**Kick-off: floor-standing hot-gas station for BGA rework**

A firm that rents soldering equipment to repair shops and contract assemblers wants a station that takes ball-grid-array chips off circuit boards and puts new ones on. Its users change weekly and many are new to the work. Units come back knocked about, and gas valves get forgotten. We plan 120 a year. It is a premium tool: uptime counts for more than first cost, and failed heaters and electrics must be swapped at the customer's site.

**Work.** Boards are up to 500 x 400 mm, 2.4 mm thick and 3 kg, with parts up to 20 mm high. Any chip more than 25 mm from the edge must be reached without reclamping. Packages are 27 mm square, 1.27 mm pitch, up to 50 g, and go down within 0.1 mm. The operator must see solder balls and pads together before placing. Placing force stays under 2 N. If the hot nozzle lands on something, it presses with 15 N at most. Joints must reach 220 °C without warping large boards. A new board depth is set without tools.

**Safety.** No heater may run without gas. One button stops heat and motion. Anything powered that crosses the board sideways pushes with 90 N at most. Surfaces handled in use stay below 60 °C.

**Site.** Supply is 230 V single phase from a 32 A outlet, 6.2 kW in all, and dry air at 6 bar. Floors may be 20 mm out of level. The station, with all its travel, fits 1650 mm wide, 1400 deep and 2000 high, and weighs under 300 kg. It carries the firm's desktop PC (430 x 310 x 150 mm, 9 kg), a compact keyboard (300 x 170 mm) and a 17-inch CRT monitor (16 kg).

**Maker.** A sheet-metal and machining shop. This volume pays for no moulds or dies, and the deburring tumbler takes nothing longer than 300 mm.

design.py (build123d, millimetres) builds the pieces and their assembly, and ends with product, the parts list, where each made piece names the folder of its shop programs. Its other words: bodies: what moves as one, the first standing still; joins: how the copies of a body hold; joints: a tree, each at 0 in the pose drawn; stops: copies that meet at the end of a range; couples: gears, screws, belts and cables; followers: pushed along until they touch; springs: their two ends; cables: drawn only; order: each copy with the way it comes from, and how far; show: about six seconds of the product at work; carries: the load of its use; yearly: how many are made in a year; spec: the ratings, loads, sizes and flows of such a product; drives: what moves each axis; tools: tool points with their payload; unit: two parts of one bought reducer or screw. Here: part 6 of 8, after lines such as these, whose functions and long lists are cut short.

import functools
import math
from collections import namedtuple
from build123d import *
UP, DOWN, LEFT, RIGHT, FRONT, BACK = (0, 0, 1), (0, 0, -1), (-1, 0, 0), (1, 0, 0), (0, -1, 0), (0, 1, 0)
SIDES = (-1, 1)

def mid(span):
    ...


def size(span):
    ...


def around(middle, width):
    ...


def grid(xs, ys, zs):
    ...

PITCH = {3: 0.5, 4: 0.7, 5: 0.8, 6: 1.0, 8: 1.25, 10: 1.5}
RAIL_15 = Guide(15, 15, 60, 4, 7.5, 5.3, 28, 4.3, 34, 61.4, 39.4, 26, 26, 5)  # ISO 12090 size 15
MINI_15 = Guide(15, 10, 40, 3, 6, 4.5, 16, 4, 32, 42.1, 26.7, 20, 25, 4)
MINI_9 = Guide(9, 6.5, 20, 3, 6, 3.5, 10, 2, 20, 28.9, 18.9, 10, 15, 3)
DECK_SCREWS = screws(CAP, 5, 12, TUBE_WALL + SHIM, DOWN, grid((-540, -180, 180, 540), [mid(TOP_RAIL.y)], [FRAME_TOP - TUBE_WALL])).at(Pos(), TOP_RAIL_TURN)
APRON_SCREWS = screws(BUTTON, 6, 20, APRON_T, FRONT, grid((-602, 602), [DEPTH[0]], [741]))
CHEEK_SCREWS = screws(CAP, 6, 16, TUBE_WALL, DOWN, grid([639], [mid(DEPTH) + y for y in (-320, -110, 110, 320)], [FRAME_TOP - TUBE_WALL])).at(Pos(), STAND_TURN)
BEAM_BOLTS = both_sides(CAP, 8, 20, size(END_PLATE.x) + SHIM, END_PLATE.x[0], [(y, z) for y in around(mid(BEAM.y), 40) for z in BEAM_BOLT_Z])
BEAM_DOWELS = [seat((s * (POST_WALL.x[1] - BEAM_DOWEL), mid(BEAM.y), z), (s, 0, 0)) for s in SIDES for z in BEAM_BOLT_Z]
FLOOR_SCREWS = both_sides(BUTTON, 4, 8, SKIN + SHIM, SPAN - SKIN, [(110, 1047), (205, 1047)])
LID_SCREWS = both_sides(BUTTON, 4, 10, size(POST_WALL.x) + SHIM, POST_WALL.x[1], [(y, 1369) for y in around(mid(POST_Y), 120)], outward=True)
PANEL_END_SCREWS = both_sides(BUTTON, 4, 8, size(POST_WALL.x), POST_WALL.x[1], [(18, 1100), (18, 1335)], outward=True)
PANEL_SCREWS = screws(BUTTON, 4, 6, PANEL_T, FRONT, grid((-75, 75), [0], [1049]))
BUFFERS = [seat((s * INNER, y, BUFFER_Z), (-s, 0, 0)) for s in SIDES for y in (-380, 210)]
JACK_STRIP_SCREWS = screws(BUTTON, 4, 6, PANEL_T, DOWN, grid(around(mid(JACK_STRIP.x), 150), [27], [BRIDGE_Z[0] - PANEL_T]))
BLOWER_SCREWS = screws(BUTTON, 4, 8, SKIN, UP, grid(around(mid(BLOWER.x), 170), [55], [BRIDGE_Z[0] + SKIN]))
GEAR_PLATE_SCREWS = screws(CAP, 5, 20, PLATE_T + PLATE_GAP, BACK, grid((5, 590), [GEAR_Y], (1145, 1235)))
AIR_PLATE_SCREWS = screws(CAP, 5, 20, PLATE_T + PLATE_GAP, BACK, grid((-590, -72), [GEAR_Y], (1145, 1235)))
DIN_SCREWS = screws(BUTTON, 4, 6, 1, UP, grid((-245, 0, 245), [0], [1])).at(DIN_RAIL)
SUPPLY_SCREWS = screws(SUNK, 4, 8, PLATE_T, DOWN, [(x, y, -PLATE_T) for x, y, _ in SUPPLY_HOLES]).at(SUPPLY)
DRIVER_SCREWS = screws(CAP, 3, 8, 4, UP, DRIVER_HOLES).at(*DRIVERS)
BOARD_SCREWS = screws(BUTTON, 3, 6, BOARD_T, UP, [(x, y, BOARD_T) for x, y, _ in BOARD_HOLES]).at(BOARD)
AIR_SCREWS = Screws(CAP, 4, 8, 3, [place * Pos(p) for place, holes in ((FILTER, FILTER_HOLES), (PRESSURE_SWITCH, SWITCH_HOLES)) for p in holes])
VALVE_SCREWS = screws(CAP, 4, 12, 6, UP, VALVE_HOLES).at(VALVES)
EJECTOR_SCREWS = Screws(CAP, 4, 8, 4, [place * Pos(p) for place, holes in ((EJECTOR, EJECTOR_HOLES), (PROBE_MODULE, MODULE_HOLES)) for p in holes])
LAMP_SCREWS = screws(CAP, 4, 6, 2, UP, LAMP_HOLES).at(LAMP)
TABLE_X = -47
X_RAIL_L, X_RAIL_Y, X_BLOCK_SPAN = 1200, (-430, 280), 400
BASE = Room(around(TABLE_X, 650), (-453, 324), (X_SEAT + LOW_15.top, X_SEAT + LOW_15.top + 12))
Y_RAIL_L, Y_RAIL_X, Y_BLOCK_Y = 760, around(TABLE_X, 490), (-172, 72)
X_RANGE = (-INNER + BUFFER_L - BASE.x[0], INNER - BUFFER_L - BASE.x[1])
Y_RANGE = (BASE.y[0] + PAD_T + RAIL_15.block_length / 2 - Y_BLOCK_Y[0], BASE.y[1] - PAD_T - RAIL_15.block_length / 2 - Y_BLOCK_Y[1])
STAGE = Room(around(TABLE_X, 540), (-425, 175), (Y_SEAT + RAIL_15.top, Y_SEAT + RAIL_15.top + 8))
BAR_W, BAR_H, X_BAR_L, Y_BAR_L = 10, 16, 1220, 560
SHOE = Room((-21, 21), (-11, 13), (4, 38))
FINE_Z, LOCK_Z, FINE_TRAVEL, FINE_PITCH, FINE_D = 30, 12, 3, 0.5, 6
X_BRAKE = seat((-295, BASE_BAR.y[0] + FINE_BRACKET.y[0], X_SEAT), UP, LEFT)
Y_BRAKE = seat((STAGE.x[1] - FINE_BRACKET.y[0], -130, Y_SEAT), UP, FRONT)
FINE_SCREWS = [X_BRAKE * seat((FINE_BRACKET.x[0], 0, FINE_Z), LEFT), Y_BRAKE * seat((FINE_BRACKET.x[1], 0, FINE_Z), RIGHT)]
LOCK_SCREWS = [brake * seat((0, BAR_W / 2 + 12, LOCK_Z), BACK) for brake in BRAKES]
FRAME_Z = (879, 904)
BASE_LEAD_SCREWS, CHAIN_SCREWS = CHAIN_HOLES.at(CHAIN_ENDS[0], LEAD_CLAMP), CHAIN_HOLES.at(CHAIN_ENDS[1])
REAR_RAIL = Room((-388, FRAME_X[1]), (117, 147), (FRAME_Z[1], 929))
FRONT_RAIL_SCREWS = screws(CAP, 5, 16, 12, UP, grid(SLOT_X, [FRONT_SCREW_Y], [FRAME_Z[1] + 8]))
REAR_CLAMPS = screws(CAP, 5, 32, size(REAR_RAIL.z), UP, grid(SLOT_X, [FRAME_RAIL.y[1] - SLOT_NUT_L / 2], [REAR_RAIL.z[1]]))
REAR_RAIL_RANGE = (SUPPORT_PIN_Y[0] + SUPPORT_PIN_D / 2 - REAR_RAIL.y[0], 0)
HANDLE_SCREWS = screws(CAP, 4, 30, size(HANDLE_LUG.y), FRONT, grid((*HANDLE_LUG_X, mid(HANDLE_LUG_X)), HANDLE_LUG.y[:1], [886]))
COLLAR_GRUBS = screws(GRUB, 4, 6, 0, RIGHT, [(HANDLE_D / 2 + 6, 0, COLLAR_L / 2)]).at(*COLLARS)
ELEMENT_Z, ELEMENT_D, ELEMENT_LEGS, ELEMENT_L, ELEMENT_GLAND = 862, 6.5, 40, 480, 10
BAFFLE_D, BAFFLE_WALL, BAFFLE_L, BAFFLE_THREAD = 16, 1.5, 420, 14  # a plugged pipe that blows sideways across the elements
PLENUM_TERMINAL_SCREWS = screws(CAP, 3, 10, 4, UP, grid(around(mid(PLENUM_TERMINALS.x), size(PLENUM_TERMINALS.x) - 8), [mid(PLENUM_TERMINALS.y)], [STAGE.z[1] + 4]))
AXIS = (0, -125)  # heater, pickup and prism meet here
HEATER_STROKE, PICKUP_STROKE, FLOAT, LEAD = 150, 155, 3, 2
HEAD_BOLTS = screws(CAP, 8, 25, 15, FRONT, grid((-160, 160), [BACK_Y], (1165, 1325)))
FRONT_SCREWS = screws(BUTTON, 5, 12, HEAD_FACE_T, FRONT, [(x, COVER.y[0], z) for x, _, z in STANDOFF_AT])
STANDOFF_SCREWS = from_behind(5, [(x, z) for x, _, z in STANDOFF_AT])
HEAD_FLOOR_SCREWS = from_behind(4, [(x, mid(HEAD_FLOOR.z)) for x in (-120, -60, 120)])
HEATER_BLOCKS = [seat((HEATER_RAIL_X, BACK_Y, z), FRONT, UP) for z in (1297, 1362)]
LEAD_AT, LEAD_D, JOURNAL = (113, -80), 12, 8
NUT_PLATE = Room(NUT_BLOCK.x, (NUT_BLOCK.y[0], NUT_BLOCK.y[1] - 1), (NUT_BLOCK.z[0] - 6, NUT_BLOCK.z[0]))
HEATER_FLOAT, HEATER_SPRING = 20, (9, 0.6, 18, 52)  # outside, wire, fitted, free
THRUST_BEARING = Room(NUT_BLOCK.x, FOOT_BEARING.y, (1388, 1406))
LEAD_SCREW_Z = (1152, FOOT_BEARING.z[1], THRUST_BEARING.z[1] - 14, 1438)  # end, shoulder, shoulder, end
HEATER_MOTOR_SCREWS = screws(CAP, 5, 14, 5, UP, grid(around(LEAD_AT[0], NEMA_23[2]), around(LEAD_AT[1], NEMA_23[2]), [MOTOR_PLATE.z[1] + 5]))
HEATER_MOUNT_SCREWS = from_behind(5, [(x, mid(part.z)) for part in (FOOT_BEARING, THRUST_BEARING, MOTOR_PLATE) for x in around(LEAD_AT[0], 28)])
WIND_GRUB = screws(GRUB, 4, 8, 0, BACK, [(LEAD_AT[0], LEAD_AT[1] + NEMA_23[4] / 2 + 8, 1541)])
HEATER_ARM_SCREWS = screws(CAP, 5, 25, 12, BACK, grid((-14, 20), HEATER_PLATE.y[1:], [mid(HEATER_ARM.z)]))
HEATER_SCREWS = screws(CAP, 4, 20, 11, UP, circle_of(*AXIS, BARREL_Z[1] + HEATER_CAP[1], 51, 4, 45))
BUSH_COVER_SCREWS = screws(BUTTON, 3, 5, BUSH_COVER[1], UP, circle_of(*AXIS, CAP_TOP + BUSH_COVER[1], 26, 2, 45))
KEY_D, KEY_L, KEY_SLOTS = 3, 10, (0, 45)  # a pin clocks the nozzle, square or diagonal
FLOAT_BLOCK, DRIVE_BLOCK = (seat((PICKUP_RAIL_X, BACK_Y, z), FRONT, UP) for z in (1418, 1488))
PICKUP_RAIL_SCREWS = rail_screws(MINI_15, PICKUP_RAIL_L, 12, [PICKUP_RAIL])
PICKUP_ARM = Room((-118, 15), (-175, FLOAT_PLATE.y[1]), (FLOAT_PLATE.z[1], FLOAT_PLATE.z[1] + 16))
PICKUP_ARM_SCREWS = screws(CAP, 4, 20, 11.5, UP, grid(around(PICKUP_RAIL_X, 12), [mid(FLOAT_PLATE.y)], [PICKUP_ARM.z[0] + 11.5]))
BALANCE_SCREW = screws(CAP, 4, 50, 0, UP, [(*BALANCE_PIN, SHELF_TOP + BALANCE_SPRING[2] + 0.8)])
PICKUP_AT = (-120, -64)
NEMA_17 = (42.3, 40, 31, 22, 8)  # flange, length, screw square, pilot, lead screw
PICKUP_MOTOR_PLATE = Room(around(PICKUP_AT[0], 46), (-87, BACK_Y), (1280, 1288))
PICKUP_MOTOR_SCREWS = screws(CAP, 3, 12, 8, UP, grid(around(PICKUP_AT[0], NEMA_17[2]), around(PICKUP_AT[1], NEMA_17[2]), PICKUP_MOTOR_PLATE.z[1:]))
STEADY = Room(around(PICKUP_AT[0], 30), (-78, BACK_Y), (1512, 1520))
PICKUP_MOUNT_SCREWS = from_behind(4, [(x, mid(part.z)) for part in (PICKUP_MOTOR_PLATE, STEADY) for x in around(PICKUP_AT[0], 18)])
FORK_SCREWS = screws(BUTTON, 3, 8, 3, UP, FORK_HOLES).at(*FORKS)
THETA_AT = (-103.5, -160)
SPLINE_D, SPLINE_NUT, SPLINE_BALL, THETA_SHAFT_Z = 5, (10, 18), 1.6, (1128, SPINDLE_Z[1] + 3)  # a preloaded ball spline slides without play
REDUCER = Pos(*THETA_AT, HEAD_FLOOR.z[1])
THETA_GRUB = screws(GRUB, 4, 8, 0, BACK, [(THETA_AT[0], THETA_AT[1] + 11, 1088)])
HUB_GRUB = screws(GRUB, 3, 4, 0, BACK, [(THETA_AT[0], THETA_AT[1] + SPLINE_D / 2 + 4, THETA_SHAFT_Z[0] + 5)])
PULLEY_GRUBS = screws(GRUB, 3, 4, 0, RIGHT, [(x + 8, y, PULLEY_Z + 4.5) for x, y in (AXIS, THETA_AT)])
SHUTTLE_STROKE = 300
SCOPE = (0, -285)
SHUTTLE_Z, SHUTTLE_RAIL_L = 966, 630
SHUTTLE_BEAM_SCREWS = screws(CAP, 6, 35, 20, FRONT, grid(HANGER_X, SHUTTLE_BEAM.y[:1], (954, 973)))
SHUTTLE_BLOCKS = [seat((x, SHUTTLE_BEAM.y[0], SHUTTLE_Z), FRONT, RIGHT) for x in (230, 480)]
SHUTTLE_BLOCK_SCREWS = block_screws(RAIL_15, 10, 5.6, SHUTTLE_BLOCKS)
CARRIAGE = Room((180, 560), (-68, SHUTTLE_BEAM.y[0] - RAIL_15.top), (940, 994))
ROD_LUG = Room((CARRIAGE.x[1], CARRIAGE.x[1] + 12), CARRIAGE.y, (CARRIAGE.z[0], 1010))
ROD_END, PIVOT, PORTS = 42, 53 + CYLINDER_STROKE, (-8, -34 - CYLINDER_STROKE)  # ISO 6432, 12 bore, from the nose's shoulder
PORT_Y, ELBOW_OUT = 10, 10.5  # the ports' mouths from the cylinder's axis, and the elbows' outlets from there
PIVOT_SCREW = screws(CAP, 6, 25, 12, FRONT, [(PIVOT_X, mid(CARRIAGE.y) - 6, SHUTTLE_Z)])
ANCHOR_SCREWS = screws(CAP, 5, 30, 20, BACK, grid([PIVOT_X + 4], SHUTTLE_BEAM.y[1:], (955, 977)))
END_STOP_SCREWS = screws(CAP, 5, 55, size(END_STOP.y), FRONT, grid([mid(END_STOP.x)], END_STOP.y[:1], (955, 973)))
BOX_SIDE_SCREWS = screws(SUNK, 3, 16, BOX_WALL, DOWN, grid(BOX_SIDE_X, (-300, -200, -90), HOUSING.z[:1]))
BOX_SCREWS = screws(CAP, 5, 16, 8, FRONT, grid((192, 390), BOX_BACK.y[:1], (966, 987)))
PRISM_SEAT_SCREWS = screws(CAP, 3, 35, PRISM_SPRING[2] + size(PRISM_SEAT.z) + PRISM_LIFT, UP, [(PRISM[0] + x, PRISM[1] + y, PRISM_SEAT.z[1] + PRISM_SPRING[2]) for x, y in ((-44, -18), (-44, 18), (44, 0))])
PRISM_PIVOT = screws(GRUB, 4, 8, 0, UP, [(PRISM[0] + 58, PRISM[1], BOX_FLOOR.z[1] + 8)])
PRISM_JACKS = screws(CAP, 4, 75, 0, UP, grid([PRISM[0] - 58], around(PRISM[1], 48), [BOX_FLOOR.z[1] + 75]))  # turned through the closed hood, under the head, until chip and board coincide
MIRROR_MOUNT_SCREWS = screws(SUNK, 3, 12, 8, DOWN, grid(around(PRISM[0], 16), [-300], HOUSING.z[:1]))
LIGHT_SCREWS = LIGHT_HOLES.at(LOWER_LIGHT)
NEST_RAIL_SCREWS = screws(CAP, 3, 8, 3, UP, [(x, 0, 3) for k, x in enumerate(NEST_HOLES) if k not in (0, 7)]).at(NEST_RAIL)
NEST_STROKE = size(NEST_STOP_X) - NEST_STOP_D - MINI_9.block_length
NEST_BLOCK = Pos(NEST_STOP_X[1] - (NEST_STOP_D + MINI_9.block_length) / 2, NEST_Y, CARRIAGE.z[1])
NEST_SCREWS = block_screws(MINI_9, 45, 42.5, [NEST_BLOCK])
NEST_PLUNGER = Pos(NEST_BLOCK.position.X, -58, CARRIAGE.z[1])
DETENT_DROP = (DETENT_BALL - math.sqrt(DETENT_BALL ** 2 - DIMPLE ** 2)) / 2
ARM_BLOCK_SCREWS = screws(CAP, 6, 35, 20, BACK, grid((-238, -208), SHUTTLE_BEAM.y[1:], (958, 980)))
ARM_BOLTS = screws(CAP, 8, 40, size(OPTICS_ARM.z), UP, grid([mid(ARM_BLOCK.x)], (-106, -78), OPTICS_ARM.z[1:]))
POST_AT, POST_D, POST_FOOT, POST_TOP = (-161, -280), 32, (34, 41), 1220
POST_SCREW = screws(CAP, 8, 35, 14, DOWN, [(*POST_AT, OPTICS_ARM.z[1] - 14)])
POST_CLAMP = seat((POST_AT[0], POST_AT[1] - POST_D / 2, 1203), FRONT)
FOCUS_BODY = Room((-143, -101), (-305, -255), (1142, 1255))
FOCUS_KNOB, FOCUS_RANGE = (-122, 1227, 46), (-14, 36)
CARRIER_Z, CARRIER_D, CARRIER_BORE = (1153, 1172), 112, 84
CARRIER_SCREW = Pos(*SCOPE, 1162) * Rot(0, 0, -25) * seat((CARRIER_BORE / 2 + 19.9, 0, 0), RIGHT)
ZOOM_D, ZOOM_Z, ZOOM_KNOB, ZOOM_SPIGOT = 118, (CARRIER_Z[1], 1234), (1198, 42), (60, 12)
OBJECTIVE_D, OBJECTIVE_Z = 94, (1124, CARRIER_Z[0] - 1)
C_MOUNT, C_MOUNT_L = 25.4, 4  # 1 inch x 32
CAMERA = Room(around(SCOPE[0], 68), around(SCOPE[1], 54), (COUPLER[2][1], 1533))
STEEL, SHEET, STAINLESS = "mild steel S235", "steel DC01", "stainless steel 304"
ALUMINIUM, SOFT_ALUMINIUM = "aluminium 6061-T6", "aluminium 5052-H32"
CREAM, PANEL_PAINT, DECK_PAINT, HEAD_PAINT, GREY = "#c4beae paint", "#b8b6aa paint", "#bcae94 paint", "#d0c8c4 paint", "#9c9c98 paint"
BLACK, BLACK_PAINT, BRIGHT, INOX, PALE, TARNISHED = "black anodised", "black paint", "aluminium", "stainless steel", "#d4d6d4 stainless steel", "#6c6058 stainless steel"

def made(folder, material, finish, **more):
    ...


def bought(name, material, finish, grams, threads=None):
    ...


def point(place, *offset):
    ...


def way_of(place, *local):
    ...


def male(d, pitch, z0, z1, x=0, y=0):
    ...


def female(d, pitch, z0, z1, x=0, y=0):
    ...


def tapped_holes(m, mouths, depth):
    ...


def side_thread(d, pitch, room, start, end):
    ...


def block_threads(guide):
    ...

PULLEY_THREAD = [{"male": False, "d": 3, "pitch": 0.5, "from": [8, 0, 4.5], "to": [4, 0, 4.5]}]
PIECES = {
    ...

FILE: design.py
    "Lead clamp": bought("strain relief clamp for three leads, 28 x 11", "pa6", "black plastic", 9),
    "Chain screw": {"bought": CHAIN_SCREWS.name},
    "Slot nut": bought("slot nut 8, M5", "zinc steel", "zinc steel", 16, female(5, 0.8, -1, -9)),
    "Guide nut": made("guide_nut", "brass C360", "brass"),
    "Front board rail": made("front_board_rail", ALUMINIUM, BLACK),
    "Front rail screw": {"bought": FRONT_RAIL_SCREWS.name},
    "Board clip": made("board_clip", "stainless spring steel 301", INOX, flexible=True),
    "Rear board rail": made("rear_board_rail", ALUMINIUM, BLACK),
    "Rear clamp": bought("thumb screw M5 x 32, low", "steel", "blackened steel", 17, male(5, 0.8, 0, -REAR_CLAMPS.length)),
    "Board plunger": bought("spring plunger M5 x 18 with long pin, 2.3 stroke, 6 to 12 N", "stainless steel 303", "stainless steel", 2.5, male(5, 0.8, 6, 24)),
    "Handle lug": made("handle_lug", ALUMINIUM, BLACK),
    "Handle stay": made("handle_stay", "PC", "black plastic"),
    "Handle screw": {"bought": HANDLE_SCREWS.name},
    "Handle rod": made("handle_rod", "hardened shaft steel", "chrome"),
    "Probe collar": made("probe_collar", "brass C360", "nickel"),
    "Collar set screw": {"bought": COLLAR_GRUBS.name},
    # Bottom heater
    "Plenum spacer": bought("steatite spacer 14 x 5.3 x 6", "ceramic", "white", 2),
    "Plenum pan": made("plenum_pan", STAINLESS, PALE),
    "Plenum washer": bought("wave spring washer 5.2 x 11, 2 free, 1 fitted, 30 N", "stainless spring steel 301", "stainless steel", 0.2),
    "Plenum screw": bought("shoulder screw 5 x 8, M4", "stainless steel 303", "stainless steel", 3.5, male(4, 0.7, 0, -7)),
    "Plenum front": made("plenum_front", STAINLESS, PALE),
    "Plenum back": made("plenum_back", STAINLESS, PALE),
    "Floor lining": bought("microporous insulating board 8, 950 C, cut to size", "ceramic", "white", 400),
    "Side lining": bought("microporous insulating board 20, 950 C, cut to size", "ceramic", "white", 92),
    "Front lining": bought("microporous insulating board 38, 950 C, cut to size", "ceramic", "white", 118),
    "Plenum baffle": made("plenum_baffle", STAINLESS, INOX),
    "Baffle plug": bought("screw plug M14 x 1", "stainless steel 316", "stainless steel", 14, male(BAFFLE_THREAD, 1, 0, -7)),
    "Element rest": made("element_rest", STAINLESS, INOX),
    "Bottom element": bought("hairpin tubular heating element 230 V 1000 W, air", "stainless steel 321", "stainless steel", 190, [t for x in around(0, ELEMENT_LEGS) for t in male(ELEMENT_GLAND, 1, 0, 9, x)]),
    "Element nut": {"bought": "ISO4035 M10x1"},
    "Plenum inlet": bought("compression fitting M14 x 1 for 8 mm tube", "stainless steel 316", "stainless steel", 24, male(BAFFLE_THREAD, 1, 0, -9)),
    "Plenum thermocouple": bought("type K thermocouple probe, M6", "stainless steel 316", "stainless steel", 12, male(6, 1, 0, -8)),
    "Plenum cut-out": bought("ceramic thermostat cut-out 300 C, NC, 25 A, M6", "ceramic", "white", 9, male(6, 1, 0, -8)),
    "Plenum earth stud": bought("earth stud M6 with ring terminal and toothed washer", "brass", "nickel", 5, male(6, 1, 0, -8)),
    "Plenum terminals": bought("ceramic terminal block, 5 poles, 230 V 32 A", "ceramic", "white", 65),
    "Cap screw M3x10": {"bought": PLENUM_TERMINAL_SCREWS.name},
    "Plenum sensor nut": {"bought": "ISO4035 M6"},
    "Plenum gasket": bought("ceramic fibre paper 2, cut to a frame, pressed to 1", "ceramic", "white", 16),
    "Plenum top": made("plenum_top", STAINLESS, PALE),
    "Plenum top screw": {"bought": "TAPPING 2.9x6.5"},
    "Terminal cover": made("terminal_cover", STAINLESS, INOX),
    "Terminal grommet": bought("silicone grommet 16 x 10 x 1", "silicone", "black rubber", 1),
    "Plate earth stud": bought("earth stud M4 with ring terminal and toothed washer", "brass", "nickel", 3, male(4, 0.7, 0, -6)),
    # Head
    "Backplate": made("backplate", ALUMINIUM, BRIGHT),
    "Head bolt": {"bought": HEAD_BOLTS.name},
    "Cable sleeve": bought("rubber grommet 56 x 52 x 15", "rubber EPDM", "black rubber", 9),
    "Head dowel": {"bought": "ISO2338 6x24"},
    "Head floor": made("head_floor", ALUMINIUM, BLACK),
    "Head floor screw": {"bought": HEAD_FLOOR_SCREWS.name},
    "Cover standoff": made("cover_standoff", ALUMINIUM, BRIGHT),
    "Standoff screw": {"bought": STANDOFF_SCREWS.name},
    "Head wrap": made("head_wrap", SOFT_ALUMINIUM, HEAD_PAINT),
    "Side plug": bought("domed hole plug 28", "pa6", "#5a4a38 plastic", 5),
    "Camera grommet": bought("rubber grommet 16 x 10 x 2", "rubber EPDM", "black rubber", 1),
    "Cooling jet": bought("ball air nozzle M6, adjustable, push-in for 6 mm tube", "brass", "nickel", 8, male(6, 1, 0, -8)),
    "Head front": made("head_front", ALUMINIUM, HEAD_PAINT),
    "Front screw": {"bought": FRONT_SCREWS.name},
    "Heater rail": bought("profile rail 15, 290 long, with two blocks, 11.4 kN", "bearing steel", "ground steel", 420),
    "Heater block": bought("profile rail 15, 290 long, with two blocks, 11.4 kN", "bearing steel", "ground steel", 180, block_threads(RAIL_15)),
    "Heater carriage": made("heater_carriage", ALUMINIUM, BRIGHT),
    "Nut block": made("nut_block", ALUMINIUM, BRIGHT),
    "Lead screw": bought("lead screw Tr12 x 2 with machined ends and bronze flange nut", "steel C45", "rolled steel", 200, male(LEAD_D, LEAD, *[z - LEAD_SCREW_Z[0] for z in LEAD_SCREW_Z[1:3]]) + male(JOURNAL, 1, THRUST_BEARING.z[1] - LEAD_SCREW_Z[0], THRUST_BEARING.z[1] + 10 - LEAD_SCREW_Z[0])),
    "Lead nut": bought("lead screw Tr12 x 2 with machined ends and bronze flange nut", "phosphor bronze", "bronze", 80, female(LEAD_D, LEAD, 5, -23)),
    "Nut plate": made("nut_plate", STAINLESS, INOX),
    "Float pin": bought("shoulder screw 6 x 45, M5", "steel", "ground steel", 13, male(5, 0.8, 0, -size(NUT_PLATE.z))),
    "Heater spring": made("heater_spring", "spring steel", "steel"),
    "Heater touch sensor": bought("inductive sensor M8 x 1, factor 1, flush, 24 V, 2 mm", "stainless steel 303", "stainless steel", 14, male(8, 1, 0, -5.5)),
    "Foot bearing block": made("foot_bearing_block", ALUMINIUM, BRIGHT),
    "Thrust bearing block": made("thrust_bearing_block", ALUMINIUM, BRIGHT),
    "Foot bearing outer": {"bought": "BEARING 608"},
    "Foot bearing inner": {"bought": "BEARING 608"},
    "Heater buffer": bought("polyurethane buffer ring 23 x 36 x 9", "rubber", "black rubber", 6.5),
    "Thrust bearing outer": bought("angular contact ball bearing 708, matched pair", "bearing steel", "ground steel", 8),
    "Thrust bearing inner": bought("angular contact ball bearing 708, matched pair", "bearing steel", "ground steel", 4),
    "Bearing lock nut": bought("bearing lock nut M8 x 1", "steel", "blackened steel", 4, female(JOURNAL, 1, 0, 8)),
    "Bearing retainer": made("bearing_retainer", SOFT_ALUMINIUM, BRIGHT),

    "Heater motor plate": made("heater_motor_plate", ALUMINIUM, BRIGHT),
    "Heater mount screw": {"bought": HEATER_MOUNT_SCREWS.name},
    "Heater motor": bought("NEMA 23 stepper motor, 56 x 56, double shaft 6.35, 1.2 N m, 2.8 A", "laminated steel", "black paint", 680),
    "Heater motor shaft": bought("NEMA 23 stepper motor, 56 x 56, double shaft 6.35, 1.2 N m, 2.8 A", "stainless steel 303", "ground steel", 27),
    "Heater motor screw": {"bought": HEATER_MOTOR_SCREWS.name},
    "Coupling": bought("bellows clamp coupling 6.35 to 8, 2 N m", "aluminium", "aluminium", 20),
    "Wind knob": made("wind_knob", "PC", "black plastic"),
    "Wind set screw": {"bought": WIND_GRUB.name},
    "Sensor flag": made("sensor_flag", STAINLESS, INOX),
    "Fork sensor": bought("optical fork sensor 24 V", "PC", "black plastic", 4),
    "Button screw M3x8": {"bought": FORK_SCREWS.name},
    "Heater arm": made("heater_arm", ALUMINIUM, BRIGHT),
    "Heater arm screw": {"bought": HEATER_ARM_SCREWS.name},
    "Heater spacer": bought("steatite spacer 8 x 4.3 x 5", "ceramic", "white", 1),
    "Heater cap": made("heater_cap", STAINLESS, INOX),
    "Heater screw": {"bought": HEATER_SCREWS.name},
    "Tube bush": bought("carbon graphite ring 8 x 14 x 3", "graphite", "black", 0.6),
    "Bush cover": made("bush_cover", STAINLESS, INOX),
    "Bush cover screw": {"bought": BUSH_COVER_SCREWS.name},
    "Heater barrel": made("heater_barrel", STAINLESS, INOX),
    "Heater insulation": bought("ceramic fibre insulating sleeve 30 x 37", "ceramic", "white", 18),
    "Core washer": bought("ceramic fibre paper washer 27 x 36 x 1", "ceramic", "white", 0.2),
    "Top element": bought("hot-air heating element 230 V 1600 W, wire in a ceramic core with unheated ends", "ceramic", "white", 130),
    "Nozzle seat": made("nozzle_seat", STAINLESS, INOX),
    "Nozzle thermocouple": bought("type K thermocouple probe, M4", "stainless steel 316", "stainless steel", 6, male(4, 0.7, 0, -7)),
    "Heater cut-out": bought("ceramic thermostat cut-out 160 C, NC, M4", "ceramic", "white", 8, male(4, 0.7, 0, -6)),
    "Nozzle cut-out": bought("ceramic thermostat cut-out 450 C, NC, M4", "ceramic", "white", 8, male(4, 0.7, 0, -9)),
    "Nozzle key": {"bought": f"ISO2338 {KEY_D}x{KEY_L}"},
    "Heater earth stud": bought("earth stud M4 with ring terminal and toothed washer", "brass", "nickel", 3, male(4, 0.7, 0, -6)),
    "Gas inlet": bought("stainless push-in fitting M6 for 6 mm tube, FKM seals", "stainless steel 316", "stainless steel", 8, male(6, 1, 0, -4.5)),
    "Heat shield": made("heat_shield", STAINLESS, INOX),
    "Nozzle body": made("nozzle_body", STAINLESS, TARNISHED),
    "Nozzle roof": made("nozzle_roof", STAINLESS, TARNISHED),
    "Nozzle collar": made("nozzle_collar", STAINLESS, TARNISHED),
    "Nozzle baffle": made("nozzle_baffle", STAINLESS, TARNISHED),
    "Nozzle screw": bought("thumb screw M4 x 12", "stainless steel 303", "stainless steel", 5, male(4, 0.7, 0, -12)),
    "Pickup rail": bought("miniature profile rail 15, 280 long, with two blocks, 4.6 kN", "bearing steel", "ground steel", 295),
    "Pickup block": bought("miniature profile rail 15, 280 long, with two blocks, 4.6 kN", "bearing steel", "ground steel", 59, block_threads(MINI_15)),
    "Pickup rail screw": {"bought": PICKUP_RAIL_SCREWS.name},
    "Pickup motor plate": made("pickup_motor_plate", ALUMINIUM, BRIGHT),
    "Screw steady": made("screw_steady", ALUMINIUM, BRIGHT),
    "Pickup mount screw": {"bought": PICKUP_MOUNT_SCREWS.name},
    "Steady bush": bought("sintered bronze bush 8 x 12 x 8", "sintered bronze", "bronze", 3),
    "Pickup motor": bought("lead screw stepper motor NEMA 17 x 40, Tr8 x 2, 240 long, 0.42 N m, 1.7 A", "laminated steel", "black paint", 290, tapped_holes(3, grid(around(0, NEMA_17[2]), around(0, NEMA_17[2]), [0]), 4.5)),
    "Pickup lead screw": bought("lead screw stepper motor NEMA 17 x 40, Tr8 x 2, 240 long, 0.42 N m, 1.7 A", "stainless steel 304", "rolled steel", 95, male(NEMA_17[4], LEAD, 3, STEADY.z[0] - PICKUP_MOTOR_PLATE.z[0] - 1)),
    "Pickup nut": bought("lead screw stepper motor NEMA 17 x 40, Tr8 x 2, 240 long, 0.42 N m, 1.7 A", "brass", "brass", 14, female(NEMA_17[4], LEAD, 3.5, -11.5)),
    "Pickup motor screw": {"bought": PICKUP_MOTOR_SCREWS.name},
    "Drive bracket": made("drive_bracket", ALUMINIUM, BRIGHT),
    "Pickup flag": made("pickup_flag", STAINLESS, INOX),
    "Touch sensor": bought("inductive sensor M8 x 1, factor 1, flush, 24 V, 2 mm", "stainless steel 303", "stainless steel", 14, male(8, 1, 0, -8)),
    "Float plate": made("float_plate", ALUMINIUM, BRIGHT),
    "Pickup arm": made("pickup_arm", ALUMINIUM, BRIGHT),
    "Pickup arm screw": {"bought": PICKUP_ARM_SCREWS.name},
    "Force sensor": bought("ring load cell 5 x 16 x 5, 10 N, with amplifier in its lead, 24 V, 0 to 5 V", "aluminium", "aluminium", 3),
    "Hanger screw": bought("shoulder screw 5 x 16, M4", "steel", "blackened steel", 5, male(4, 0.7, 0, -8)),
    "Balance spring": made("balance_spring", "spring steel", "steel"),
    "Balance washer": {"bought": "ISO7089 M4"},
    "Balance screw": {"bought": BALANCE_SCREW.name},
    "Balance nut": {"bought": "ISO4032 M4"},
    "Theta bearing outer": {"bought": "BEARING 688"},
    "Theta bearing inner": {"bought": "BEARING 688"},
    "Preload spring": bought("wave spring washer 8 x 10.5, 1.8 free, 1 fitted, 15 N", "stainless spring steel 301", "stainless steel", 0.1),
    "Bearing spacer": bought("bearing spacer 8 x 10.5 x 3.96", "steel", "ground steel", 1.1),
    "Outer spacer": bought("bearing spacer 13.5 x 16 x 4", "steel", "ground steel", 1.7),
    "Pickup spindle": made("pickup_spindle", "stainless steel 303", INOX),
    "Theta sleeve": made("theta_sleeve", "stainless steel 303", INOX),
    "Large pulley": bought("timing pulley GT2, 60 teeth, bore 8", "aluminium", "aluminium", 30, PULLEY_THREAD),
    "Small pulley": bought("timing pulley GT2, 20 teeth, bore 8", "aluminium", "aluminium", 6, PULLEY_THREAD),
    "Pulley set screw": {"bought": PULLEY_GRUBS.name},
    "Theta belt": bought("timing belt GT2, 6 wide, endless, 304 long", "rubber CR", "black rubber", 3),
    "Belt idler": bought("idler GT2, 20 teeth, on ball bearings, with stud M5", "aluminium", "aluminium", 11, male(5, 0.8, -10, -size(PICKUP_ARM.z) - 6)),
    "Idler washer": {"bought": "ISO7089 M5"},
    "Idler nut": {"bought": "ISO4032 M5"},
    "Vacuum swivel": bought("rotary push-in fitting M5 for 4 mm tube, FKM seals", "brass", "nickel", 6, male(5, 0.8, 0, -4)),
    "Tube collet": bought("collet clamp fitting M5 for 8 mm tube", "stainless steel 316", "stainless steel", 7, male(5, 0.8, 0, 5)),
    "Pickup tube": made("pickup_tube", STAINLESS, INOX),
    "Pickup tip": made("pickup_tip", STAINLESS, INOX),
    "Vacuum cup": bought("high-temperature vacuum cup 6, push-on", "silicone", "#b04030 rubber", 0.2),
    "Reducer case": bought("ball planetary reducer 6:1 with friction hold", "zinc steel", "zinc steel", 30),
    "Reducer input": bought("ball planetary reducer 6:1 with friction hold", "steel", "ground steel", 9),
    "Reducer output": bought("ball planetary reducer 6:1 with friction hold", "brass", "brass", 14, [dict(male=False, d=3, pitch=0.5, **{"from": [0, 6.5, 25], "to": [0, SPLINE_D / 2, 25]})]),
    "Hub set screw": {"bought": HUB_GRUB.name},
    "Theta shaft": bought("ball spline 5, 350 long, with preloaded nut 10 x 18, 1.8 N m", "bearing steel", "ground steel", 51),
    "Spline nut": bought("ball spline 5, 350 long, with preloaded nut 10 x 18, 1.8 N m", "bearing steel", "ground steel", 6),
    "Theta knob": made("theta_knob", ALUMINIUM, BLACK),
    "Theta set screw": {"bought": THETA_GRUB.name},
    # Optics shuttle
    "Shuttle beam": made("shuttle_beam", ALUMINIUM, BLACK),
    "Shuttle beam screw": {"bought": SHUTTLE_BEAM_SCREWS.name},
    "Hanger nut": {"bought": "ISO7040 M6"},
    "Shuttle rail": bought("profile rail 15, black chrome, 630 long, with two blocks, 11.4 kN", "bearing steel", "blackened steel", 915),
    "Shuttle block": bought("profile rail 15, black chrome, 630 long, with two blocks, 11.4 kN", "bearing steel", "blackened steel", 180, block_threads(RAIL_15)),
    "Cylinder anchor": made("cylinder_anchor", ALUMINIUM, BRIGHT),
    "End stop": made("end_stop", ALUMINIUM, BLACK),
    "Anchor screw": {"bought": ANCHOR_SCREWS.name},
    "End stop screw": {"bought": END_STOP_SCREWS.name},
    "Damper": bought("shock absorber M8 x 1 with hardened stop collar", "steel", "nickel", 16, male(8, 1, -6, -46)),
    "Damper nut": {"bought": "ISO4035 M8x1"},
    "Shuttle carriage": made("shuttle_carriage", ALUMINIUM, BLACK),
    "Shuttle block screw": {"bought": SHUTTLE_BLOCK_SCREWS.name},
    "Cylinder body": bought("round air cylinder 12 x 320 for 150 C, FKM seals, with two reed switches 24 V, 68 N at 6 bar", "stainless steel 304", "chrome", 150, [dict(male=False, d=5, pitch=0.8, **{"from": [0, PORT_Y, z], "to": [0, PORT_Y - 5, z]}) for z in PORTS]),
    "Cylinder rod": bought("round air cylinder 12 x 320 for 150 C, FKM seals, with two reed switches 24 V, 68 N at 6 bar", "stainless steel 304", "chrome", 95, male(6, 1, ROD_END + SHUTTLE_STROKE - 16, ROD_END + SHUTTLE_STROKE)),
    "Pivot screw": {"bought": PIVOT_SCREW.name},
    "Speed elbow": bought("push-in elbow M5 for 4 mm tube, throttled both ways, FKM seals", "brass", "#4060c0 plastic", 10, male(5, 0.8, 0, -4)),
    "Reed switch": bought("round air cylinder 12 x 320 for 150 C, FKM seals, with two reed switches 24 V, 68 N at 6 bar", "PBT-GF30", "black plastic", 6),
    "Rod nut": {"bought": "ISO4035 M6"},
    "Rod lug": made("rod_lug", ALUMINIUM, BRIGHT, threads=[side_thread(6, 1, ROD_LUG, (ROD_LUG.x[0], mid(CARRIAGE.y), SHUTTLE_Z), (ROD_LUG.x[1], mid(CARRIAGE.y), SHUTTLE_Z))]),
    "Housing floor": made("housing_floor", ALUMINIUM, BLACK),
    "Housing side": made("housing_side", ALUMINIUM, BLACK),
    "Side screw": {"bought": BOX_SIDE_SCREWS.name},
    "Housing back": made("housing_back", ALUMINIUM, BLACK),
    "Housing screw": {"bought": BOX_SCREWS.name},
    "Housing hood": made("housing_hood", SOFT_ALUMINIUM, BLACK),
    "Hood plug": bought("flat hole plug 28", "pa6", "black plastic", 3),
    "Polariser": bought("glass polariser 56 x 60", "glass", "clear", 17),
    "Prism seat": made("prism_seat", ALUMINIUM, BLACK),
    "Prism seat screw": {"bought": PRISM_SEAT_SCREWS.name},
    "Prism jack screw": bought("adjusting screw M4 x 75, hexagon socket", "stainless steel 303", "blackened steel", 7, male(4, 0.7, -55, -PRISM_JACKS.length)),
    "Prism pivot": {"bought": PRISM_PIVOT.name},
    "Prism spring": bought("wave spring 3.2 x 7, 9 free, 6 fitted, 15 N", "stainless spring steel 301", "stainless steel", 0.4),
    "Prism half": bought("beam splitter cube 56, 50:50, cemented", "glass", "clear", 220),
    "Rear mirror": bought("front-surface mirror 54 x 54", "glass", "chrome", 22),
    "Mirror mount": made("mirror_mount", "aluminium 7075-T6", BLACK),
    "Mirror mount screw": {"bought": MIRROR_MOUNT_SCREWS.name},
    "Turning mirror": bought("front-surface mirror 60 x 64", "glass", "chrome", 29),
    "Trim screw": bought("thumb screw M4 x 26", "brass", "brass", 12, male(4, 0.7, 0, -26)),
    "Fibre light": bought("square glass-fibre ring light 96, for 200 C", "aluminium", "white paint", 52),
    "Light screw": {"bought": LIGHT_SCREWS.name},
    "Nest rail": bought("miniature profile rail 9, 210 long, with block, 1.86 kN", "bearing steel", "ground steel", 80),
    "Nest block": bought("miniature profile rail 9, 210 long, with block, 1.86 kN", "bearing steel", "ground steel", 16, block_threads(MINI_9)),
    "Nest rail screw": {"bought": NEST_RAIL_SCREWS.name},
    "Nest stop": bought("stop screw M3 x 8 with tall head", "stainless steel 303", "stainless steel", 2, male(3, 0.5, 0, -8)),
    "Nest riser": made("nest_riser", ALUMINIUM, BLACK),
    "Nest plunger": bought("ball spring plunger M5, 6 to 9 N", "steel", "blackened steel", 2, male(5, 0.8, 3, 20)),
    "Nest plunger ball": bought("ball spring plunger M5, 6 to 9 N", "bearing steel", "ground steel", 0.1),
    "Chip nest": made("chip_nest", ALUMINIUM, BLACK),
    "Nest screw": {"bought": NEST_SCREWS.name},
    "Nest insert": made("nest_insert", STAINLESS, INOX),
    "Nest handle": made("nest_handle", STEEL, BLACK_PAINT),
    # Microscope
    "Arm block": made("arm_block", ALUMINIUM, BRIGHT),
    "Arm block screw": {"bought": ARM_BLOCK_SCREWS.name},
    "Optics arm": made("optics_arm", ALUMINIUM, BRIGHT),
    "Arm bolt": {"bought": ARM_BOLTS.name, "finish": "stainless steel"},
    "Optics post": made("optics_post", "steel C45", "chrome"),
    "Post screw": {"bought": POST_SCREW.name},
    "Post clamp": bought("knurled clamp knob M8 x 48", "steel", "black plastic", 40, male(8, 1.25, 0, -48)),
    "Focus body": bought("microscope focusing mount with rack, 50 travel, friction hold and 84 mm carrier", "aluminium", "#c4c2c4 paint", 620, [side_thread(8, 1.25, FOCUS_BODY, point(POST_CLAMP, 0, 0, -POST_D), point(POST_CLAMP, 0, 0, -52))]),
    "Focus knobs": bought("microscope focusing mount with rack, 50 travel, friction hold and 84 mm carrier", "ABS", "#d0c0a8 plastic", 70),
    "Zoom carrier": bought("microscope focusing mount with rack, 50 travel, friction hold and 84 mm carrier", "aluminium", "#c4c2c4 paint", 480, [dict(male=False, d=4, pitch=0.7, **{end: list((CARRIER_SCREW * Pos(0, 0, z)).position - Vector(*SCOPE, CARRIER_Z[0])) for end, z in (("from", -6), ("to", -19.9))})]),
    "Carrier screw": bought("thumb screw M4 x 20", "stainless steel 303", "chrome", 16, male(4, 0.7, 0, -20)),
    "Zoom body": bought("zoom microscope body 7:1", "aluminium", "#c8b898 paint", 1250, female(58, 0.75, -size(CARRIER_Z), 7 - size(CARRIER_Z))),
    "Objective": bought("objective lens 0.25x, working distance 350, M58", "aluminium", "black paint", 240, male(58, 0.75, size(OBJECTIVE_Z) + 1, size(OBJECTIVE_Z) + 7)),
    "Camera coupler": made("camera_coupler", ALUMINIUM, BLACK, threads=male(C_MOUNT, 25.4 / 32, CAMERA.z[0] - ZOOM_Z[1] + 1.3, CAMERA.z[0] - ZOOM_Z[1] + C_MOUNT_L)),
    "Coupler screw": bought("thumb screw M4 x 30", "steel", "blackened steel", 6, male(4, 0.7, 0, -30)),
    "Camera": bought("colour CCD camera, C mount, 12 V 4 W", "aluminium", "#b4b4bc paint", 450, female(C_MOUNT, 25.4 / 32, 0, C_MOUNT_L + 1)),
    # Computer
    "Monitor case": bought("17 inch CRT monitor 230 V 90 W", "ABS", "#bab4a6 plastic", 14800),
    "Monitor screen": bought("17 inch CRT monitor 230 V 90 W", "glass", "#38c0e0 paint", 1200),
    "Video converter": bought("video overlay converter 12 V 3 W", "aluminium", "#585858 paint", 350),
    "PC": bought("desktop PC 230 V 200 W with motion, analogue, digital I/O and video cards", "mild steel S235", "#c8c4b4 paint", 9000),
    "Keyboard": bought("compact keyboard", "ABS", "#b8b8a8 plastic", 600),
    "Trackball case": bought("trackball", "ABS", "#d4b884 plastic", 130),
    "Trackball ball": bought("trackball", "bakelite", "#3c8890 plastic", 40),
}

COUNT = {"Leg": 4, "Foot plate": 4, "Top rail": 2, "Side rail": 2, "Low side rail": 2, "Low rail": 2, "Foot stud": 4, "Foot base": 4, "Foot nut": 4, "Deck shim": 8,
         "Deck screw": 8, "Apron nut": 2, "Apron screw": 2, "Cheek cap": 4, "Post wall": 2, "Post shell": 2, "Post cap": 2, "Cheek nut": 8, "Cheek screw": 8, "Buffer nut": 4,
         "Shelf nut": 3, "Bracket nut": 2, "Weld nut": 8, "Buffer": 4, "End plate": 2, "Head stub": 2, "Hanger": 2, "Plate nut": 9, "Beam bolt": 8, "Beam shim": 8, "Beam dowel": 4,
         "Floor screw": 4, "Floor shim": 4, "Panel nut": 2, "Strip nut": 2, "Floor nut": 4, "Lid nut": 4, "Floor grommet": 4, "Panel screw": 2, "Panel end screw": 4,
         "Panel end nut": 4, "Lid screw": 4, "Lid shim": 4, "Lid end nut": 4, "Rear screw": 8, "Hatch": 2, "Hatch screw": 8, "Hatch nut": 8, "Lead bracket screw": 2,
         "Shelf screw": 3, "Flowmeter": 3, "Flowmeter knob": 3, "Flowmeter float": 3, "Flowmeter nut": 6, "Flow switch": 2, "Dimmer": 2, "Dimmer nut": 2, "Dimmer knob": 2,
         "Jack strip screw": 2, "Probe jack": 6, "Blower screw": 2, "Gear plate screw": 4, "Plate spacer": 8, "DIN screw": 3, "Heater relay": 2, "Supply screw": 4,
         "Stepper driver": 2, "Driver screw": 4, "Board spacer": 4, "Board screw": 4, "Air plate screw": 4, "Air screw": 4, "Valve screw": 4, "Ejector screw": 4,
         "Illuminator screw": 4, "Fan screw": 4, "Isolator screw": 2, "Lead gland": 3, "Lead gland nut": 3, "Rear grommet": 2, "X rail": 2, "X block": 4, "X rail screw": 40,
         "X bar screw": 7, "X block screw": 16, "Y rail": 2, "Y block": 4, "Y rail screw": 26, "Y bar screw": 3, "Base bar": 2, "Bar washer": 2, "Bar bolt": 2, "Bar screw": 2,
         "Rear bar screw": 2, "Y pad": 4, "Y block screw": 16, "Fine bracket": 2, "X bracket screw": 2, "Y bracket screw": 2, "Brake shoe": 2, "Fine screw": 2, "Fine nut": 4,
         "Fine spring": 2, "Lock screw": 2, "Riser": 3, "Frame rail": 2, "Cross rod": 2, "Board support": 6, "Support pin": 6, "Support set screw": 6, "Frame screw": 8,
         "Chain end": 2, "Base chain screw": 4, "Chain screw": 2, "Slot nut": 2, "Guide nut": 2, "Front rail screw": 2, "Board clip": 3, "Clip screw": 3, "Rear clamp": 2,
         "Board plunger": 3, "Handle lug": 2, "Handle screw": 3, "Probe collar": 2, "Collar set screw": 2, "Plenum spacer": 4, "Plenum washer": 4, "Plenum screw": 4,
         "Side lining": 2, "Bottom element": 4, "Element nut": 8, "Plenum terminal screw": 2, "Plenum sensor nut": 3, "Plenum top screw": 16, "Terminal cover screw": 2,
         "Terminal grommet": 2, "Head bolt": 4, "Head dowel": 2, "Head floor screw": 3, "Cover standoff": 4, "Standoff screw": 4, "Wrap screw": 4, "Front screw": 4,
         "Heater block": 2, "Heater rail screw": 5, "Heater block screw": 8, "Nut block screw": 2, "Float pin": 2, "Heater spring": 2, "Lead nut screw": 4,
         "Thrust bearing outer": 2, "Thrust bearing inner": 2, "Retainer screw": 2, "Heater mount screw": 6, "Heater motor screw": 4, "Heater flag screw": 2, "Fork sensor": 3,
         "Fork screw": 6, "Heater arm screw": 2, "Heater spacer": 4, "Heater screw": 4, "Bush cover screw": 2, "Seat screw": 2, "Shield screw": 4, "Pickup block": 2,
         "Pickup rail screw": 7, "Pickup mount screw": 4, "Pickup motor screw": 4, "Pickup nut screw": 4, "Drive block screw": 4, "Pickup flag screw": 2, "Float block screw": 4,
         "Pickup arm screw": 2, "Theta bearing outer": 4, "Theta bearing inner": 4, "Preload spring": 2, "Bearing spacer": 2, "Outer spacer": 2, "Pulley set screw": 2, "Reducer screw": 2,
         "Shuttle beam screw": 4, "Hanger nut": 4, "Shuttle block": 2, "Shuttle rail screw": 11, "Anchor screw": 2, "End stop screw": 2, "Damper": 2, "Damper nut": 2,
         "Shuttle block screw": 8, "Speed elbow": 2, "Reed switch": 2, "Rod lug screw": 4, "Housing side": 2, "Side screw": 6, "Back screw": 3, "Housing screw": 4, "Hood screw": 4,
         "Prism seat screw": 3, "Prism jack screw": 2, "Prism spring": 3, "Prism half": 2, "Mirror mount screw": 2, "Fibre light": 2, "Light screw": 4, "Nest rail screw": 9,
         "Nest stop": 2, "Nest screw": 4, "Nest handle screw": 2, "Arm block screw": 4, "Arm bolt": 2}
# Like standard parts stand once in the parts list. These are their sets, in the order of the copies.
SETS = {
    "Panel nut": ("Panel nut", "Strip nut", "Floor nut", "Lid nut", "Panel end nut", "Lid end nut", "Hatch nut"),
    "Cheek nut": ("Cheek nut", "Buffer nut"),
    "Bridge shim": ("Floor shim", "Lid shim"),
    "Cover earth stud": ("Cover earth stud", "Lid earth stud", "Terminal earth stud", "Wrap earth stud"),
    "Cover earth nut": ("Cover earth nut", "Lid earth nut", "Terminal earth nut", "Wrap earth nut"),
    "Plate earth stud": ("Stage earth stud", "Backplate earth stud"),
    "Panel screw": ("Panel screw", "Rear screw", "Jack strip screw", "DIN screw"),
    "Air screw": ("Air screw", "Ejector screw"),
    "Bar screw": ("Bar screw", "Rear bar screw"),
    "Chain screw": ("Chain screw", "Base chain screw"),
    "Side screw": ("Side screw", "Back screw"),
    "Hub set screw": ("Hub set screw", "Spline set screw"),
    "Button screw M3x6": ("Board screw", "Clip screw", "Heater flag screw", "Seat screw", "Shield screw", "Pickup flag screw"),
    "Button screw M3x8": ("Fork screw", "Reducer screw", "Hood screw", "Nest handle screw"),
    "Button screw M4x8": ("Floor screw", "Panel end screw", "Hatch screw", "Blower screw", "Terminal cover screw"),
    "Button screw M4x10": ("Lid screw", "Fan screw", "Isolator screw", "Wrap screw"),
    "Cap screw M3x10": ("Plenum terminal screw", "Lead nut screw", "Retainer screw", "Pickup nut screw", "Drive block screw", "Float block screw"),
    "Cap screw M4x12": ("Valve screw", "Y block screw", "X bracket screw", "Y bracket screw"),
    "Cap screw M4x16": ("X block screw", "Y rail screw", "Heater rail screw", "Heater block screw", "Shuttle rail screw", "Rod lug screw"),
    "Cap screw M5x20": ("Gear plate screw", "Air plate screw", "Nut block screw"),
}
DIN_PIECES = ["Main breaker", "Bottom heater breaker", "Top heater breaker", "Control breaker", "Contactor", "Heater relay", "Terminal row"]


def copies_of(name):
    piece, before = next(((piece, sets[:sets.index(name)]) for piece, sets in SETS.items() if name in sets), (name, ()))
    first = 1 + sum(COUNT.get(other, 1) for other in before)
    return [f"{piece}-{first + k}" for k in range(COUNT.get(name, 1))]


def every(*names):
    """All copies of these pieces or sets; a name with its number is that copy alone."""
    return [c for n in names for c in ([n] if n[-1].isdigit() and "-" in n else copies_of(n))]


def put(names, way=UP, travel=100, **more):
    return {"put": every(*([names] if isinstance(names, str) else names)), "from": list(way), "travel": travel, **more}


def group(name, steps, way=UP, travel=100, **more):
    return [{"group": name, "steps": steps}, {"put": ["@" + name], "from": list(way), "travel": travel, **more}]


def along(name, seats, travel=40, sign=1, only=slice(None)):
    """Steps that bring each copy in along its own seat's axis."""
    ways = {}
    for copy, s in list(zip(every(name), seats))[only]:
        ways.setdefault(tuple(round(sign * v, 4) + 0 for v in Plane(s).z_dir), []).append(copy)
    return [put(copies, way, travel) for way, copies in ways.items()]


def drive(name, screw_set):
    return along(name, screw_set.seats, screw_set.length + 10)


def drive_inside(name, screw_set, rise):
    """Screws in the bridge's ends come in from behind, past a flange."""
    return [put(copy, path=[way_of(s, 0, 0, 20), [0, 0, rise], [0, 300, 0]]) for copy, s in zip(every(name), screw_set.seats)]


def drive_rail(name, screw_set, blocks, shift):
    """A rail's screws: those that its blocks cover go in with the blocks pushed along."""
    covered = [min((s.position - place.position).length for place in blocks) < 40 for s in screw_set.seats]
    way, pushed = way_of(screw_set.seats[0], 0, 0, 1), dict.fromkeys(every(f"{name} block"), list(shift))
    free, hidden = ([copy for copy, c in zip(every(f"{name} rail screw"), covered) if c == wanted] for wanted in (False, True))
    return [put(free, way, 30), put(hidden, way, 30, aside=pushed)]


def joined(how, *pairs):
    return [[a, b, how] for one, other in pairs for a in every(one) for b in every(other)]


def paired(how, one, other):
    return [[a, b, how] for a, b in zip(every(one), every(other))]


def slide(name, on, moves, at, axis, span, **more):
    return {"name": name, "type": "slide", "on": on, "moves": moves, "at": list(at), "axis": list(axis), "range": list(span), **more}


def hinge(name, on, moves, at, axis, **more):
    return {"name": name, "type": "hinge", "on": on, "moves": moves, "at": list(at), "axis": list(axis), **more}


def brake_joints(axis, stage, brake, k):
    """Shoe, fine screw and lock screw of one table axis."""
    return [slide(f"{axis} fine", stage, f"{axis} shoe", point(brake, 0, 0, FINE_Z), way_of(brake, 1, 0, 0), (-FINE_TRAVEL, FINE_TRAVEL)),
            hinge(f"{axis} fine knob", stage, f"{axis} knob", point(FINE_SCREWS[k]), way_of(brake, -1, 0, 0), range=[s * 360 * FINE_TRAVEL / FINE_PITCH for s in SIDES]),
            {"name": f"{axis} lock", "type": "screw", "on": f"{axis} shoe", "moves": f"{axis} lock", "at": point(LOCK_SCREWS[k]), "axis": way_of(brake, 0, 1, 0), "pitch": PITCH[5], "range": [0, 360 * ((SHOE.y[1] - BAR_W / 2) / PITCH[5] + 1)], "comes_out": True}]


JOINTS = [
    slide("table x", "frame", "x stage", (TABLE_X, X_RAIL_Y[0], BASE.z[0]), RIGHT, X_RANGE, after={"x lock": 180}, holds_by=["Lock screw-1", "X brake bar-1"]),
    slide("table y", "x stage", "y stage", (Y_RAIL_X[0], mid(Y_BLOCK_Y), STAGE.z[0]), BACK, Y_RANGE, after={"y lock": 180}, holds_by=["Lock screw-2", "Y brake bar-1"]),
    *brake_joints("x", "x stage", X_BRAKE, 0),
    *brake_joints("y", "y stage", Y_BRAKE, 1),
    slide("board width", "y stage", "rear rail", (TABLE_X, mid(REAR_RAIL.y), FRAME_Z[1]), BACK, REAR_RAIL_RANGE, holds_by=["Guide nut-1", "Frame rail-2"]),
    slide("heater z", "frame", "heater drive", point(HEATER_BLOCKS[0]), UP, (-HEATER_STROKE, 0)),
    slide("heater float", "heater drive", "heater", point(HEATER_BLOCKS[0]), UP, (0, HEATER_FLOAT), after={"heater z": -HEATER_FLOAT}),
    hinge("heater screw", "frame", "heater screw", (*LEAD_AT, THRUST_BEARING.z[1]), UP),
    slide("pickup z", "frame", "pickup", point(DRIVE_BLOCK), UP, (-PICKUP_STROKE, 0)),
    hinge("pickup screw", "frame", "pickup screw", (*PICKUP_AT, PICKUP_MOTOR_PLATE.z[0]), UP),
    slide("touch", "pickup", "float", point(FLOAT_BLOCK), UP, (0, FLOAT)),
    hinge("theta", "float", "spindle", (*AXIS, PICKUP_ARM.z[0]), UP),
    hinge("theta knob", "frame", "theta knob", point(REDUCER), UP, holds_by=["Reducer input-1", "Reducer case-1"]),
    hinge("theta shaft", "frame", "theta shaft", point(REDUCER), UP),
    hinge("theta sleeve", "float", "sleeve", (*THETA_AT, PICKUP_ARM.z[0]), UP),
    slide("shuttle", "frame", "shuttle", point(SHUTTLE_BLOCKS[0]), RIGHT, (-SHUTTLE_STROKE, 0)),
    slide("nest", "shuttle", "nest", point(NEST_BLOCK), RIGHT, (-NEST_STROKE, 0), holds_by=["Nest plunger ball-1", "Shuttle carriage-1"]),
    slide("nest detent", "nest", "nest detent", point(NEST_PLUNGER), UP, (0, DETENT_DROP)),
    slide("focus", "frame", "focus", (FOCUS_BODY.x[1], mid(FOCUS_BODY.y), FOCUS_KNOB[1]), UP, FOCUS_RANGE, holds_by=["Zoom carrier-1", "Focus body-1"]),
]

JOINS = [
    # the stand, the sides and the bridge beam are MIG welded
    *paired("weld", "Foot plate", "Leg"),
    *joined("weld", ("Top rail-1", "Leg-1"), ("Top rail-1", "Leg-3"), ("Top rail-2", "Leg-2"), ("Top rail-2", "Leg-4"), ("Low rail-1", "Leg-2"), ("Low rail-1", "Leg-4"), ("Low rail-2", "Low side rail")),
    *joined("weld", *[(f"{rail}-{k}", f"Leg-{leg}") for rail in ("Side rail", "Low side rail") for k, leg in ((1, 3), (1, 4), (2, 1), (2, 2))]),
    *joined("weld", ("Back panel", "Top rail-2"), ("Back panel", "Low rail-1"), ("PC shelf", "Low rail"), ("Tray arm", "Leg-4"), ("Keyboard tray", "Tray arm")),
    *joined("weld", *[(cheek, piece) for cheek, pieces in (("Right cheek", ("Cheek cap-1", "Cheek cap-2", "Post wall-1", "Post shell-1")), ("Left cheek", ("Cheek cap-3", "Cheek cap-4", "Post wall-2", "Post shell-2"))) for piece in pieces]),
    *paired("weld", "Post wall", "Post shell"), *paired("weld", "Post cap", "Post shell"),
    *joined("weld", ("Bridge beam", "End plate"), ("Bridge beam", "Head stub"), ("Bridge beam", "Hanger"), ("Head pad", "Head stub")),
    *joined("weld", *[(f"Weld nut-{k + 1}", f"Post wall-{2 - k // 4}") for k in range(8)]),
    # plenum, heater barrel and nozzle are TIG welded
    *joined("weld", ("Plenum pan", "Plenum front"), ("Plenum pan", "Plenum back"), ("Plenum pan", "Element rest"), ("Heater cap", "Heater barrel"), ("Pickup tube", "Pickup tip"), ("Nozzle roof", "Nozzle body"), ("Nozzle roof", "Nozzle collar"), ("Nozzle body", "Nozzle baffle")),
    *joined("press", ("Beam dowel-1", "Post wall-2"), ("Beam dowel-2", "Post wall-2"), ("Beam dowel-3", "Post wall-1"), ("Beam dowel-4", "Post wall-1"), ("Head dowel", "Head pad"), ("Handle rod", "Handle lug")),
    *joined("press", ("Foot bearing inner", "Lead screw"), ("Theta bearing outer", "Pickup arm"), ("Steady bush", "Screw steady"), ("Vacuum cup", "Pickup tip")),
    *joined("press", *[(nuts, "Bridge floor") for nuts in ("Panel nut", "Strip nut", "Floor nut")], ("Lid nut", "Bridge lid"), ("Lid end nut", "Bridge lid"), ("Earth nut", "Gear plate")),
    *joined("press", ("Hatch nut", "Rear cover"), *[(copy, ("Left panel", "Right panel")[k // 2]) for k, copy in enumerate(every("Panel end nut"))], ("Nozzle key", "Nozzle seat")),
    *joined("crimp", ("Apron nut", "Top rail-1"), ("Shelf nut", "Right cheek"), ("Bracket nut", "Left cheek"), ("Plate nut", "Bridge beam")),
    *joined("crimp", *[(f"Cheek nut-{k + 1}", ("Right cheek", "Left cheek")[k // 4]) for k in range(8)], *[(copy, ("Left cheek", "Right cheek")[k // 2]) for k, copy in enumerate(every("Buffer nut"))]),
    *paired("press", "Dimmer knob", "Dimmer"),
    *joined("press", ("Regulator knob", "Regulator"), ("Gauge pointer", "Gauge case")), *joined("glue", ("Gauge dial", "Gauge case")),  # knob and pointer sit on spindles that turn inside their units
    *joined("clamp", ("Coupling", "Lead screw"), ("Coupling", "Heater motor shaft"), ("Tube collet", "Pickup tube"), ("Busbar", "Main breaker")),
    *joined("snap", *[(piece, "DIN rail") for piece in DIN_PIECES], ("Probe jack", "Jack strip"), ("Side plug", "Head wrap"), ("Hood plug", "Housing hood"), ("Floor grommet", "Bridge floor"), ("Rear grommet", "Rear cover"), ("Camera grommet", "Head wrap")),
    *joined("snap", ("Terminal grommet", "Terminal cover"), ("Cable sleeve", "Backplate")),
    *joined("glue", ("Force sensor", "Drive bracket"), ("Heater buffer", "Foot bearing block"), ("Legend plate", "Left panel"), ("Y pad-1", "Base bar-1"), ("Y pad-2", "Base bar-1"), ("Y pad-3", "Base bar-2"), ("Y pad-4", "Base bar-2")),
    *joined("glue", ("Polariser", "Housing floor"), ("Prism half-2", "Prism seat"), ("Prism half-1", "Prism half-2"), ("Rear mirror", "Prism half-1"), ("Turning mirror", "Mirror mount"), ("Fibre light-1", "Housing hood")),  # with silicone for 250 C
    *joined("glue", *[(board, "Plenum pan") for board in ("Floor lining", "Side lining", "Front lining")]),  # with refractory cement
    *joined("rests", ("Nest insert", "Chip nest"), ("Monitor case", "Bridge lid"), ("Video converter", "Bridge lid"), ("PC", "PC shelf"), ("Keyboard", "Keyboard tray"), ("Trackball case", "Mouse shelf")),
]


def side_steps(cheek, k):
    out, other = (RIGHT, LEFT)[k - 1], 2 - k
    welded = [put(cheek), put(f"Cheek cap-{2 * k - 1}", FRONT), put(f"Cheek cap-{2 * k}", BACK), put(f"Post wall-{k}"), put(every("Weld nut")[4 * other:4 * other + 4], out, 20), put(f"Post shell-{k}", out), put(f"Post cap-{k}")]
    return [*welded, *along("Cheek nut", CHEEK_SCREWS.seats, only=slice(4 * k - 4, 4 * k)), *along("Buffer nut", BUFFERS, only=slice(2 * other, 2 * other + 2)), (put("Shelf nut"), put("Bracket nut", RIGHT))[k - 1]]


def brake_steps(k, bracket_screws, brake):
    out, knob = way_of(brake, 0, 1, 0), way_of(FINE_SCREWS[k - 1], 0, 0, 1)
    return [put(f"Fine bracket-{k}", out, 60), put(bracket_screws, out, 30), put(f"Brake shoe-{k}", UP, 45), put(f"Fine spring-{k}", out, 30), put(f"Fine screw-{k}", knob, 95),
            *[put(f"Fine nut-{2 * k - n}", [-v for v in knob], 15) for n in (1, 0)], put(f"Lock screw-{k}", out, 20)]


def bearing(name, k, way):
    return put([f"{name} outer-{k}", f"{name} inner-{k}"], way, 30)


ORDER = [
    # stand and deck
    put("Leg"), put("Foot plate", DOWN), put("Low side rail", DOWN, 150), put("Low rail", DOWN, 150), put("Side rail"), put("Top rail"), put("Back panel", BACK), put("PC shelf"), put("Tray arm", FRONT), put("Keyboard tray", RIGHT, 200),
    *[step for k in range(1, 5) for step in group(f"foot {k}", [put([f"Foot stud-{k}", f"Foot base-{k}"]), put(f"Foot nut-{k}", UP, 60)], DOWN, 50)],
    put("Apron nut", FRONT), put("Deck shim"), put("Deck"), *along("Deck screw", DECK_SCREWS.seats, 60), put("Apron", FRONT), *drive("Apron screw", APRON_SCREWS),
    # sides and bridge beam
    *group("right side", side_steps("Right cheek", 1)), *group("left side", side_steps("Left cheek", 2)), *along("Cheek screw", CHEEK_SCREWS.seats, 60), *along("Buffer", BUFFERS),
    *group("beam", [put("Bridge beam"), put("End plate-1", RIGHT), put("End plate-2", LEFT), put("Head stub", FRONT), put("Hanger", FRONT), put("Head pad", FRONT), put("Plate nut", BACK)], UP, 450),
    put("Beam shim", BACK, 120), *along("Beam dowel", BEAM_DOWELS, 20, -1), *drive("Beam bolt", BEAM_BOLTS), put("Frame earth stud", BACK),
    # the bridge's skin and what it holds
    *group("floor", [put("Bridge floor"), put("Panel nut", BACK, 20), put("Floor nut", FRONT, 20), put("Strip nut", UP, 40), put("Floor grommet", DOWN, 20), put("Blower", DOWN), *drive("Blower screw", BLOWER_SCREWS), put("Jack strip", DOWN), *drive("Jack strip screw", JACK_STRIP_SCREWS), put("Probe jack", FRONT, 30)],
           path=[[0, 0, -130], [0, 400, 0]]),

    put("Floor shim", DOWN, 40), *drive_inside("Floor screw", FLOOR_SCREWS, 30),
    *group("left panel", [put("Left panel"), put(every("Panel end nut")[:2], RIGHT, 20), put("Legend plate", FRONT), put(["Flowmeter", "Flowmeter knob", "Flowmeter float"], FRONT), put("Flowmeter nut", BACK), put("Flow switch", BACK), put(["Gauge case", "Gauge dial", "Gauge pointer"], FRONT), put("Gauge nut", BACK),
                          put(["Regulator", "Regulator knob"], BACK), put("Regulator nut", FRONT)], FRONT),
    *group("right panel", [put("Right panel"), put(every("Panel end nut")[2:], LEFT, 20), put("Stop button plate", FRONT), put(["Stop button body", "Stop button head"], FRONT), put("Stop button nut", BACK), put("Dimmer", BACK), put("Dimmer nut", FRONT), put("Dimmer knob", FRONT)], FRONT),
    *drive("Panel screw", PANEL_SCREWS), *along("Panel end screw", PANEL_END_SCREWS.seats, 70),
    *group("lid", [put("Bridge lid"), put("Lid nut", FRONT, 20), *along("Lid end nut", LID_SCREWS.seats, 20, -1), put("Lid earth stud", DOWN), put("Lid earth nut")]), put("Lid shim", UP, 40), *along("Lid screw", LID_SCREWS.seats, 70),
    put("Plate spacer", BACK, 150),
    *group("electrics", [put("Gear plate"), put("Earth nut", FRONT), put("Power supply", BACK), *drive("Supply screw", SUPPLY_SCREWS), put("DIN rail", BACK), *drive("DIN screw", DIN_SCREWS), *[put(piece, BACK) for piece in DIN_PIECES], put("Busbar"), put("Earth stud", BACK),
                         put("Stepper driver", BACK), *drive("Driver screw", DRIVER_SCREWS), put("Board spacer", BACK), put("Interface board", BACK), *drive("Board screw", BOARD_SCREWS)], BACK, 150),
    *drive("Gear plate screw", GEAR_PLATE_SCREWS),
    *group("pneumatics", [put("Air plate"), put(["Air filter", "Pressure switch", "Valve island", "Ejector", "Probe module", "Illuminator"], BACK), *drive("Air screw", AIR_SCREWS), *drive("Valve screw", VALVE_SCREWS),
                          *drive("Ejector screw", EJECTOR_SCREWS), *drive("Illuminator screw", LAMP_SCREWS)], BACK, 150),
    *drive("Air plate screw", AIR_PLATE_SCREWS),
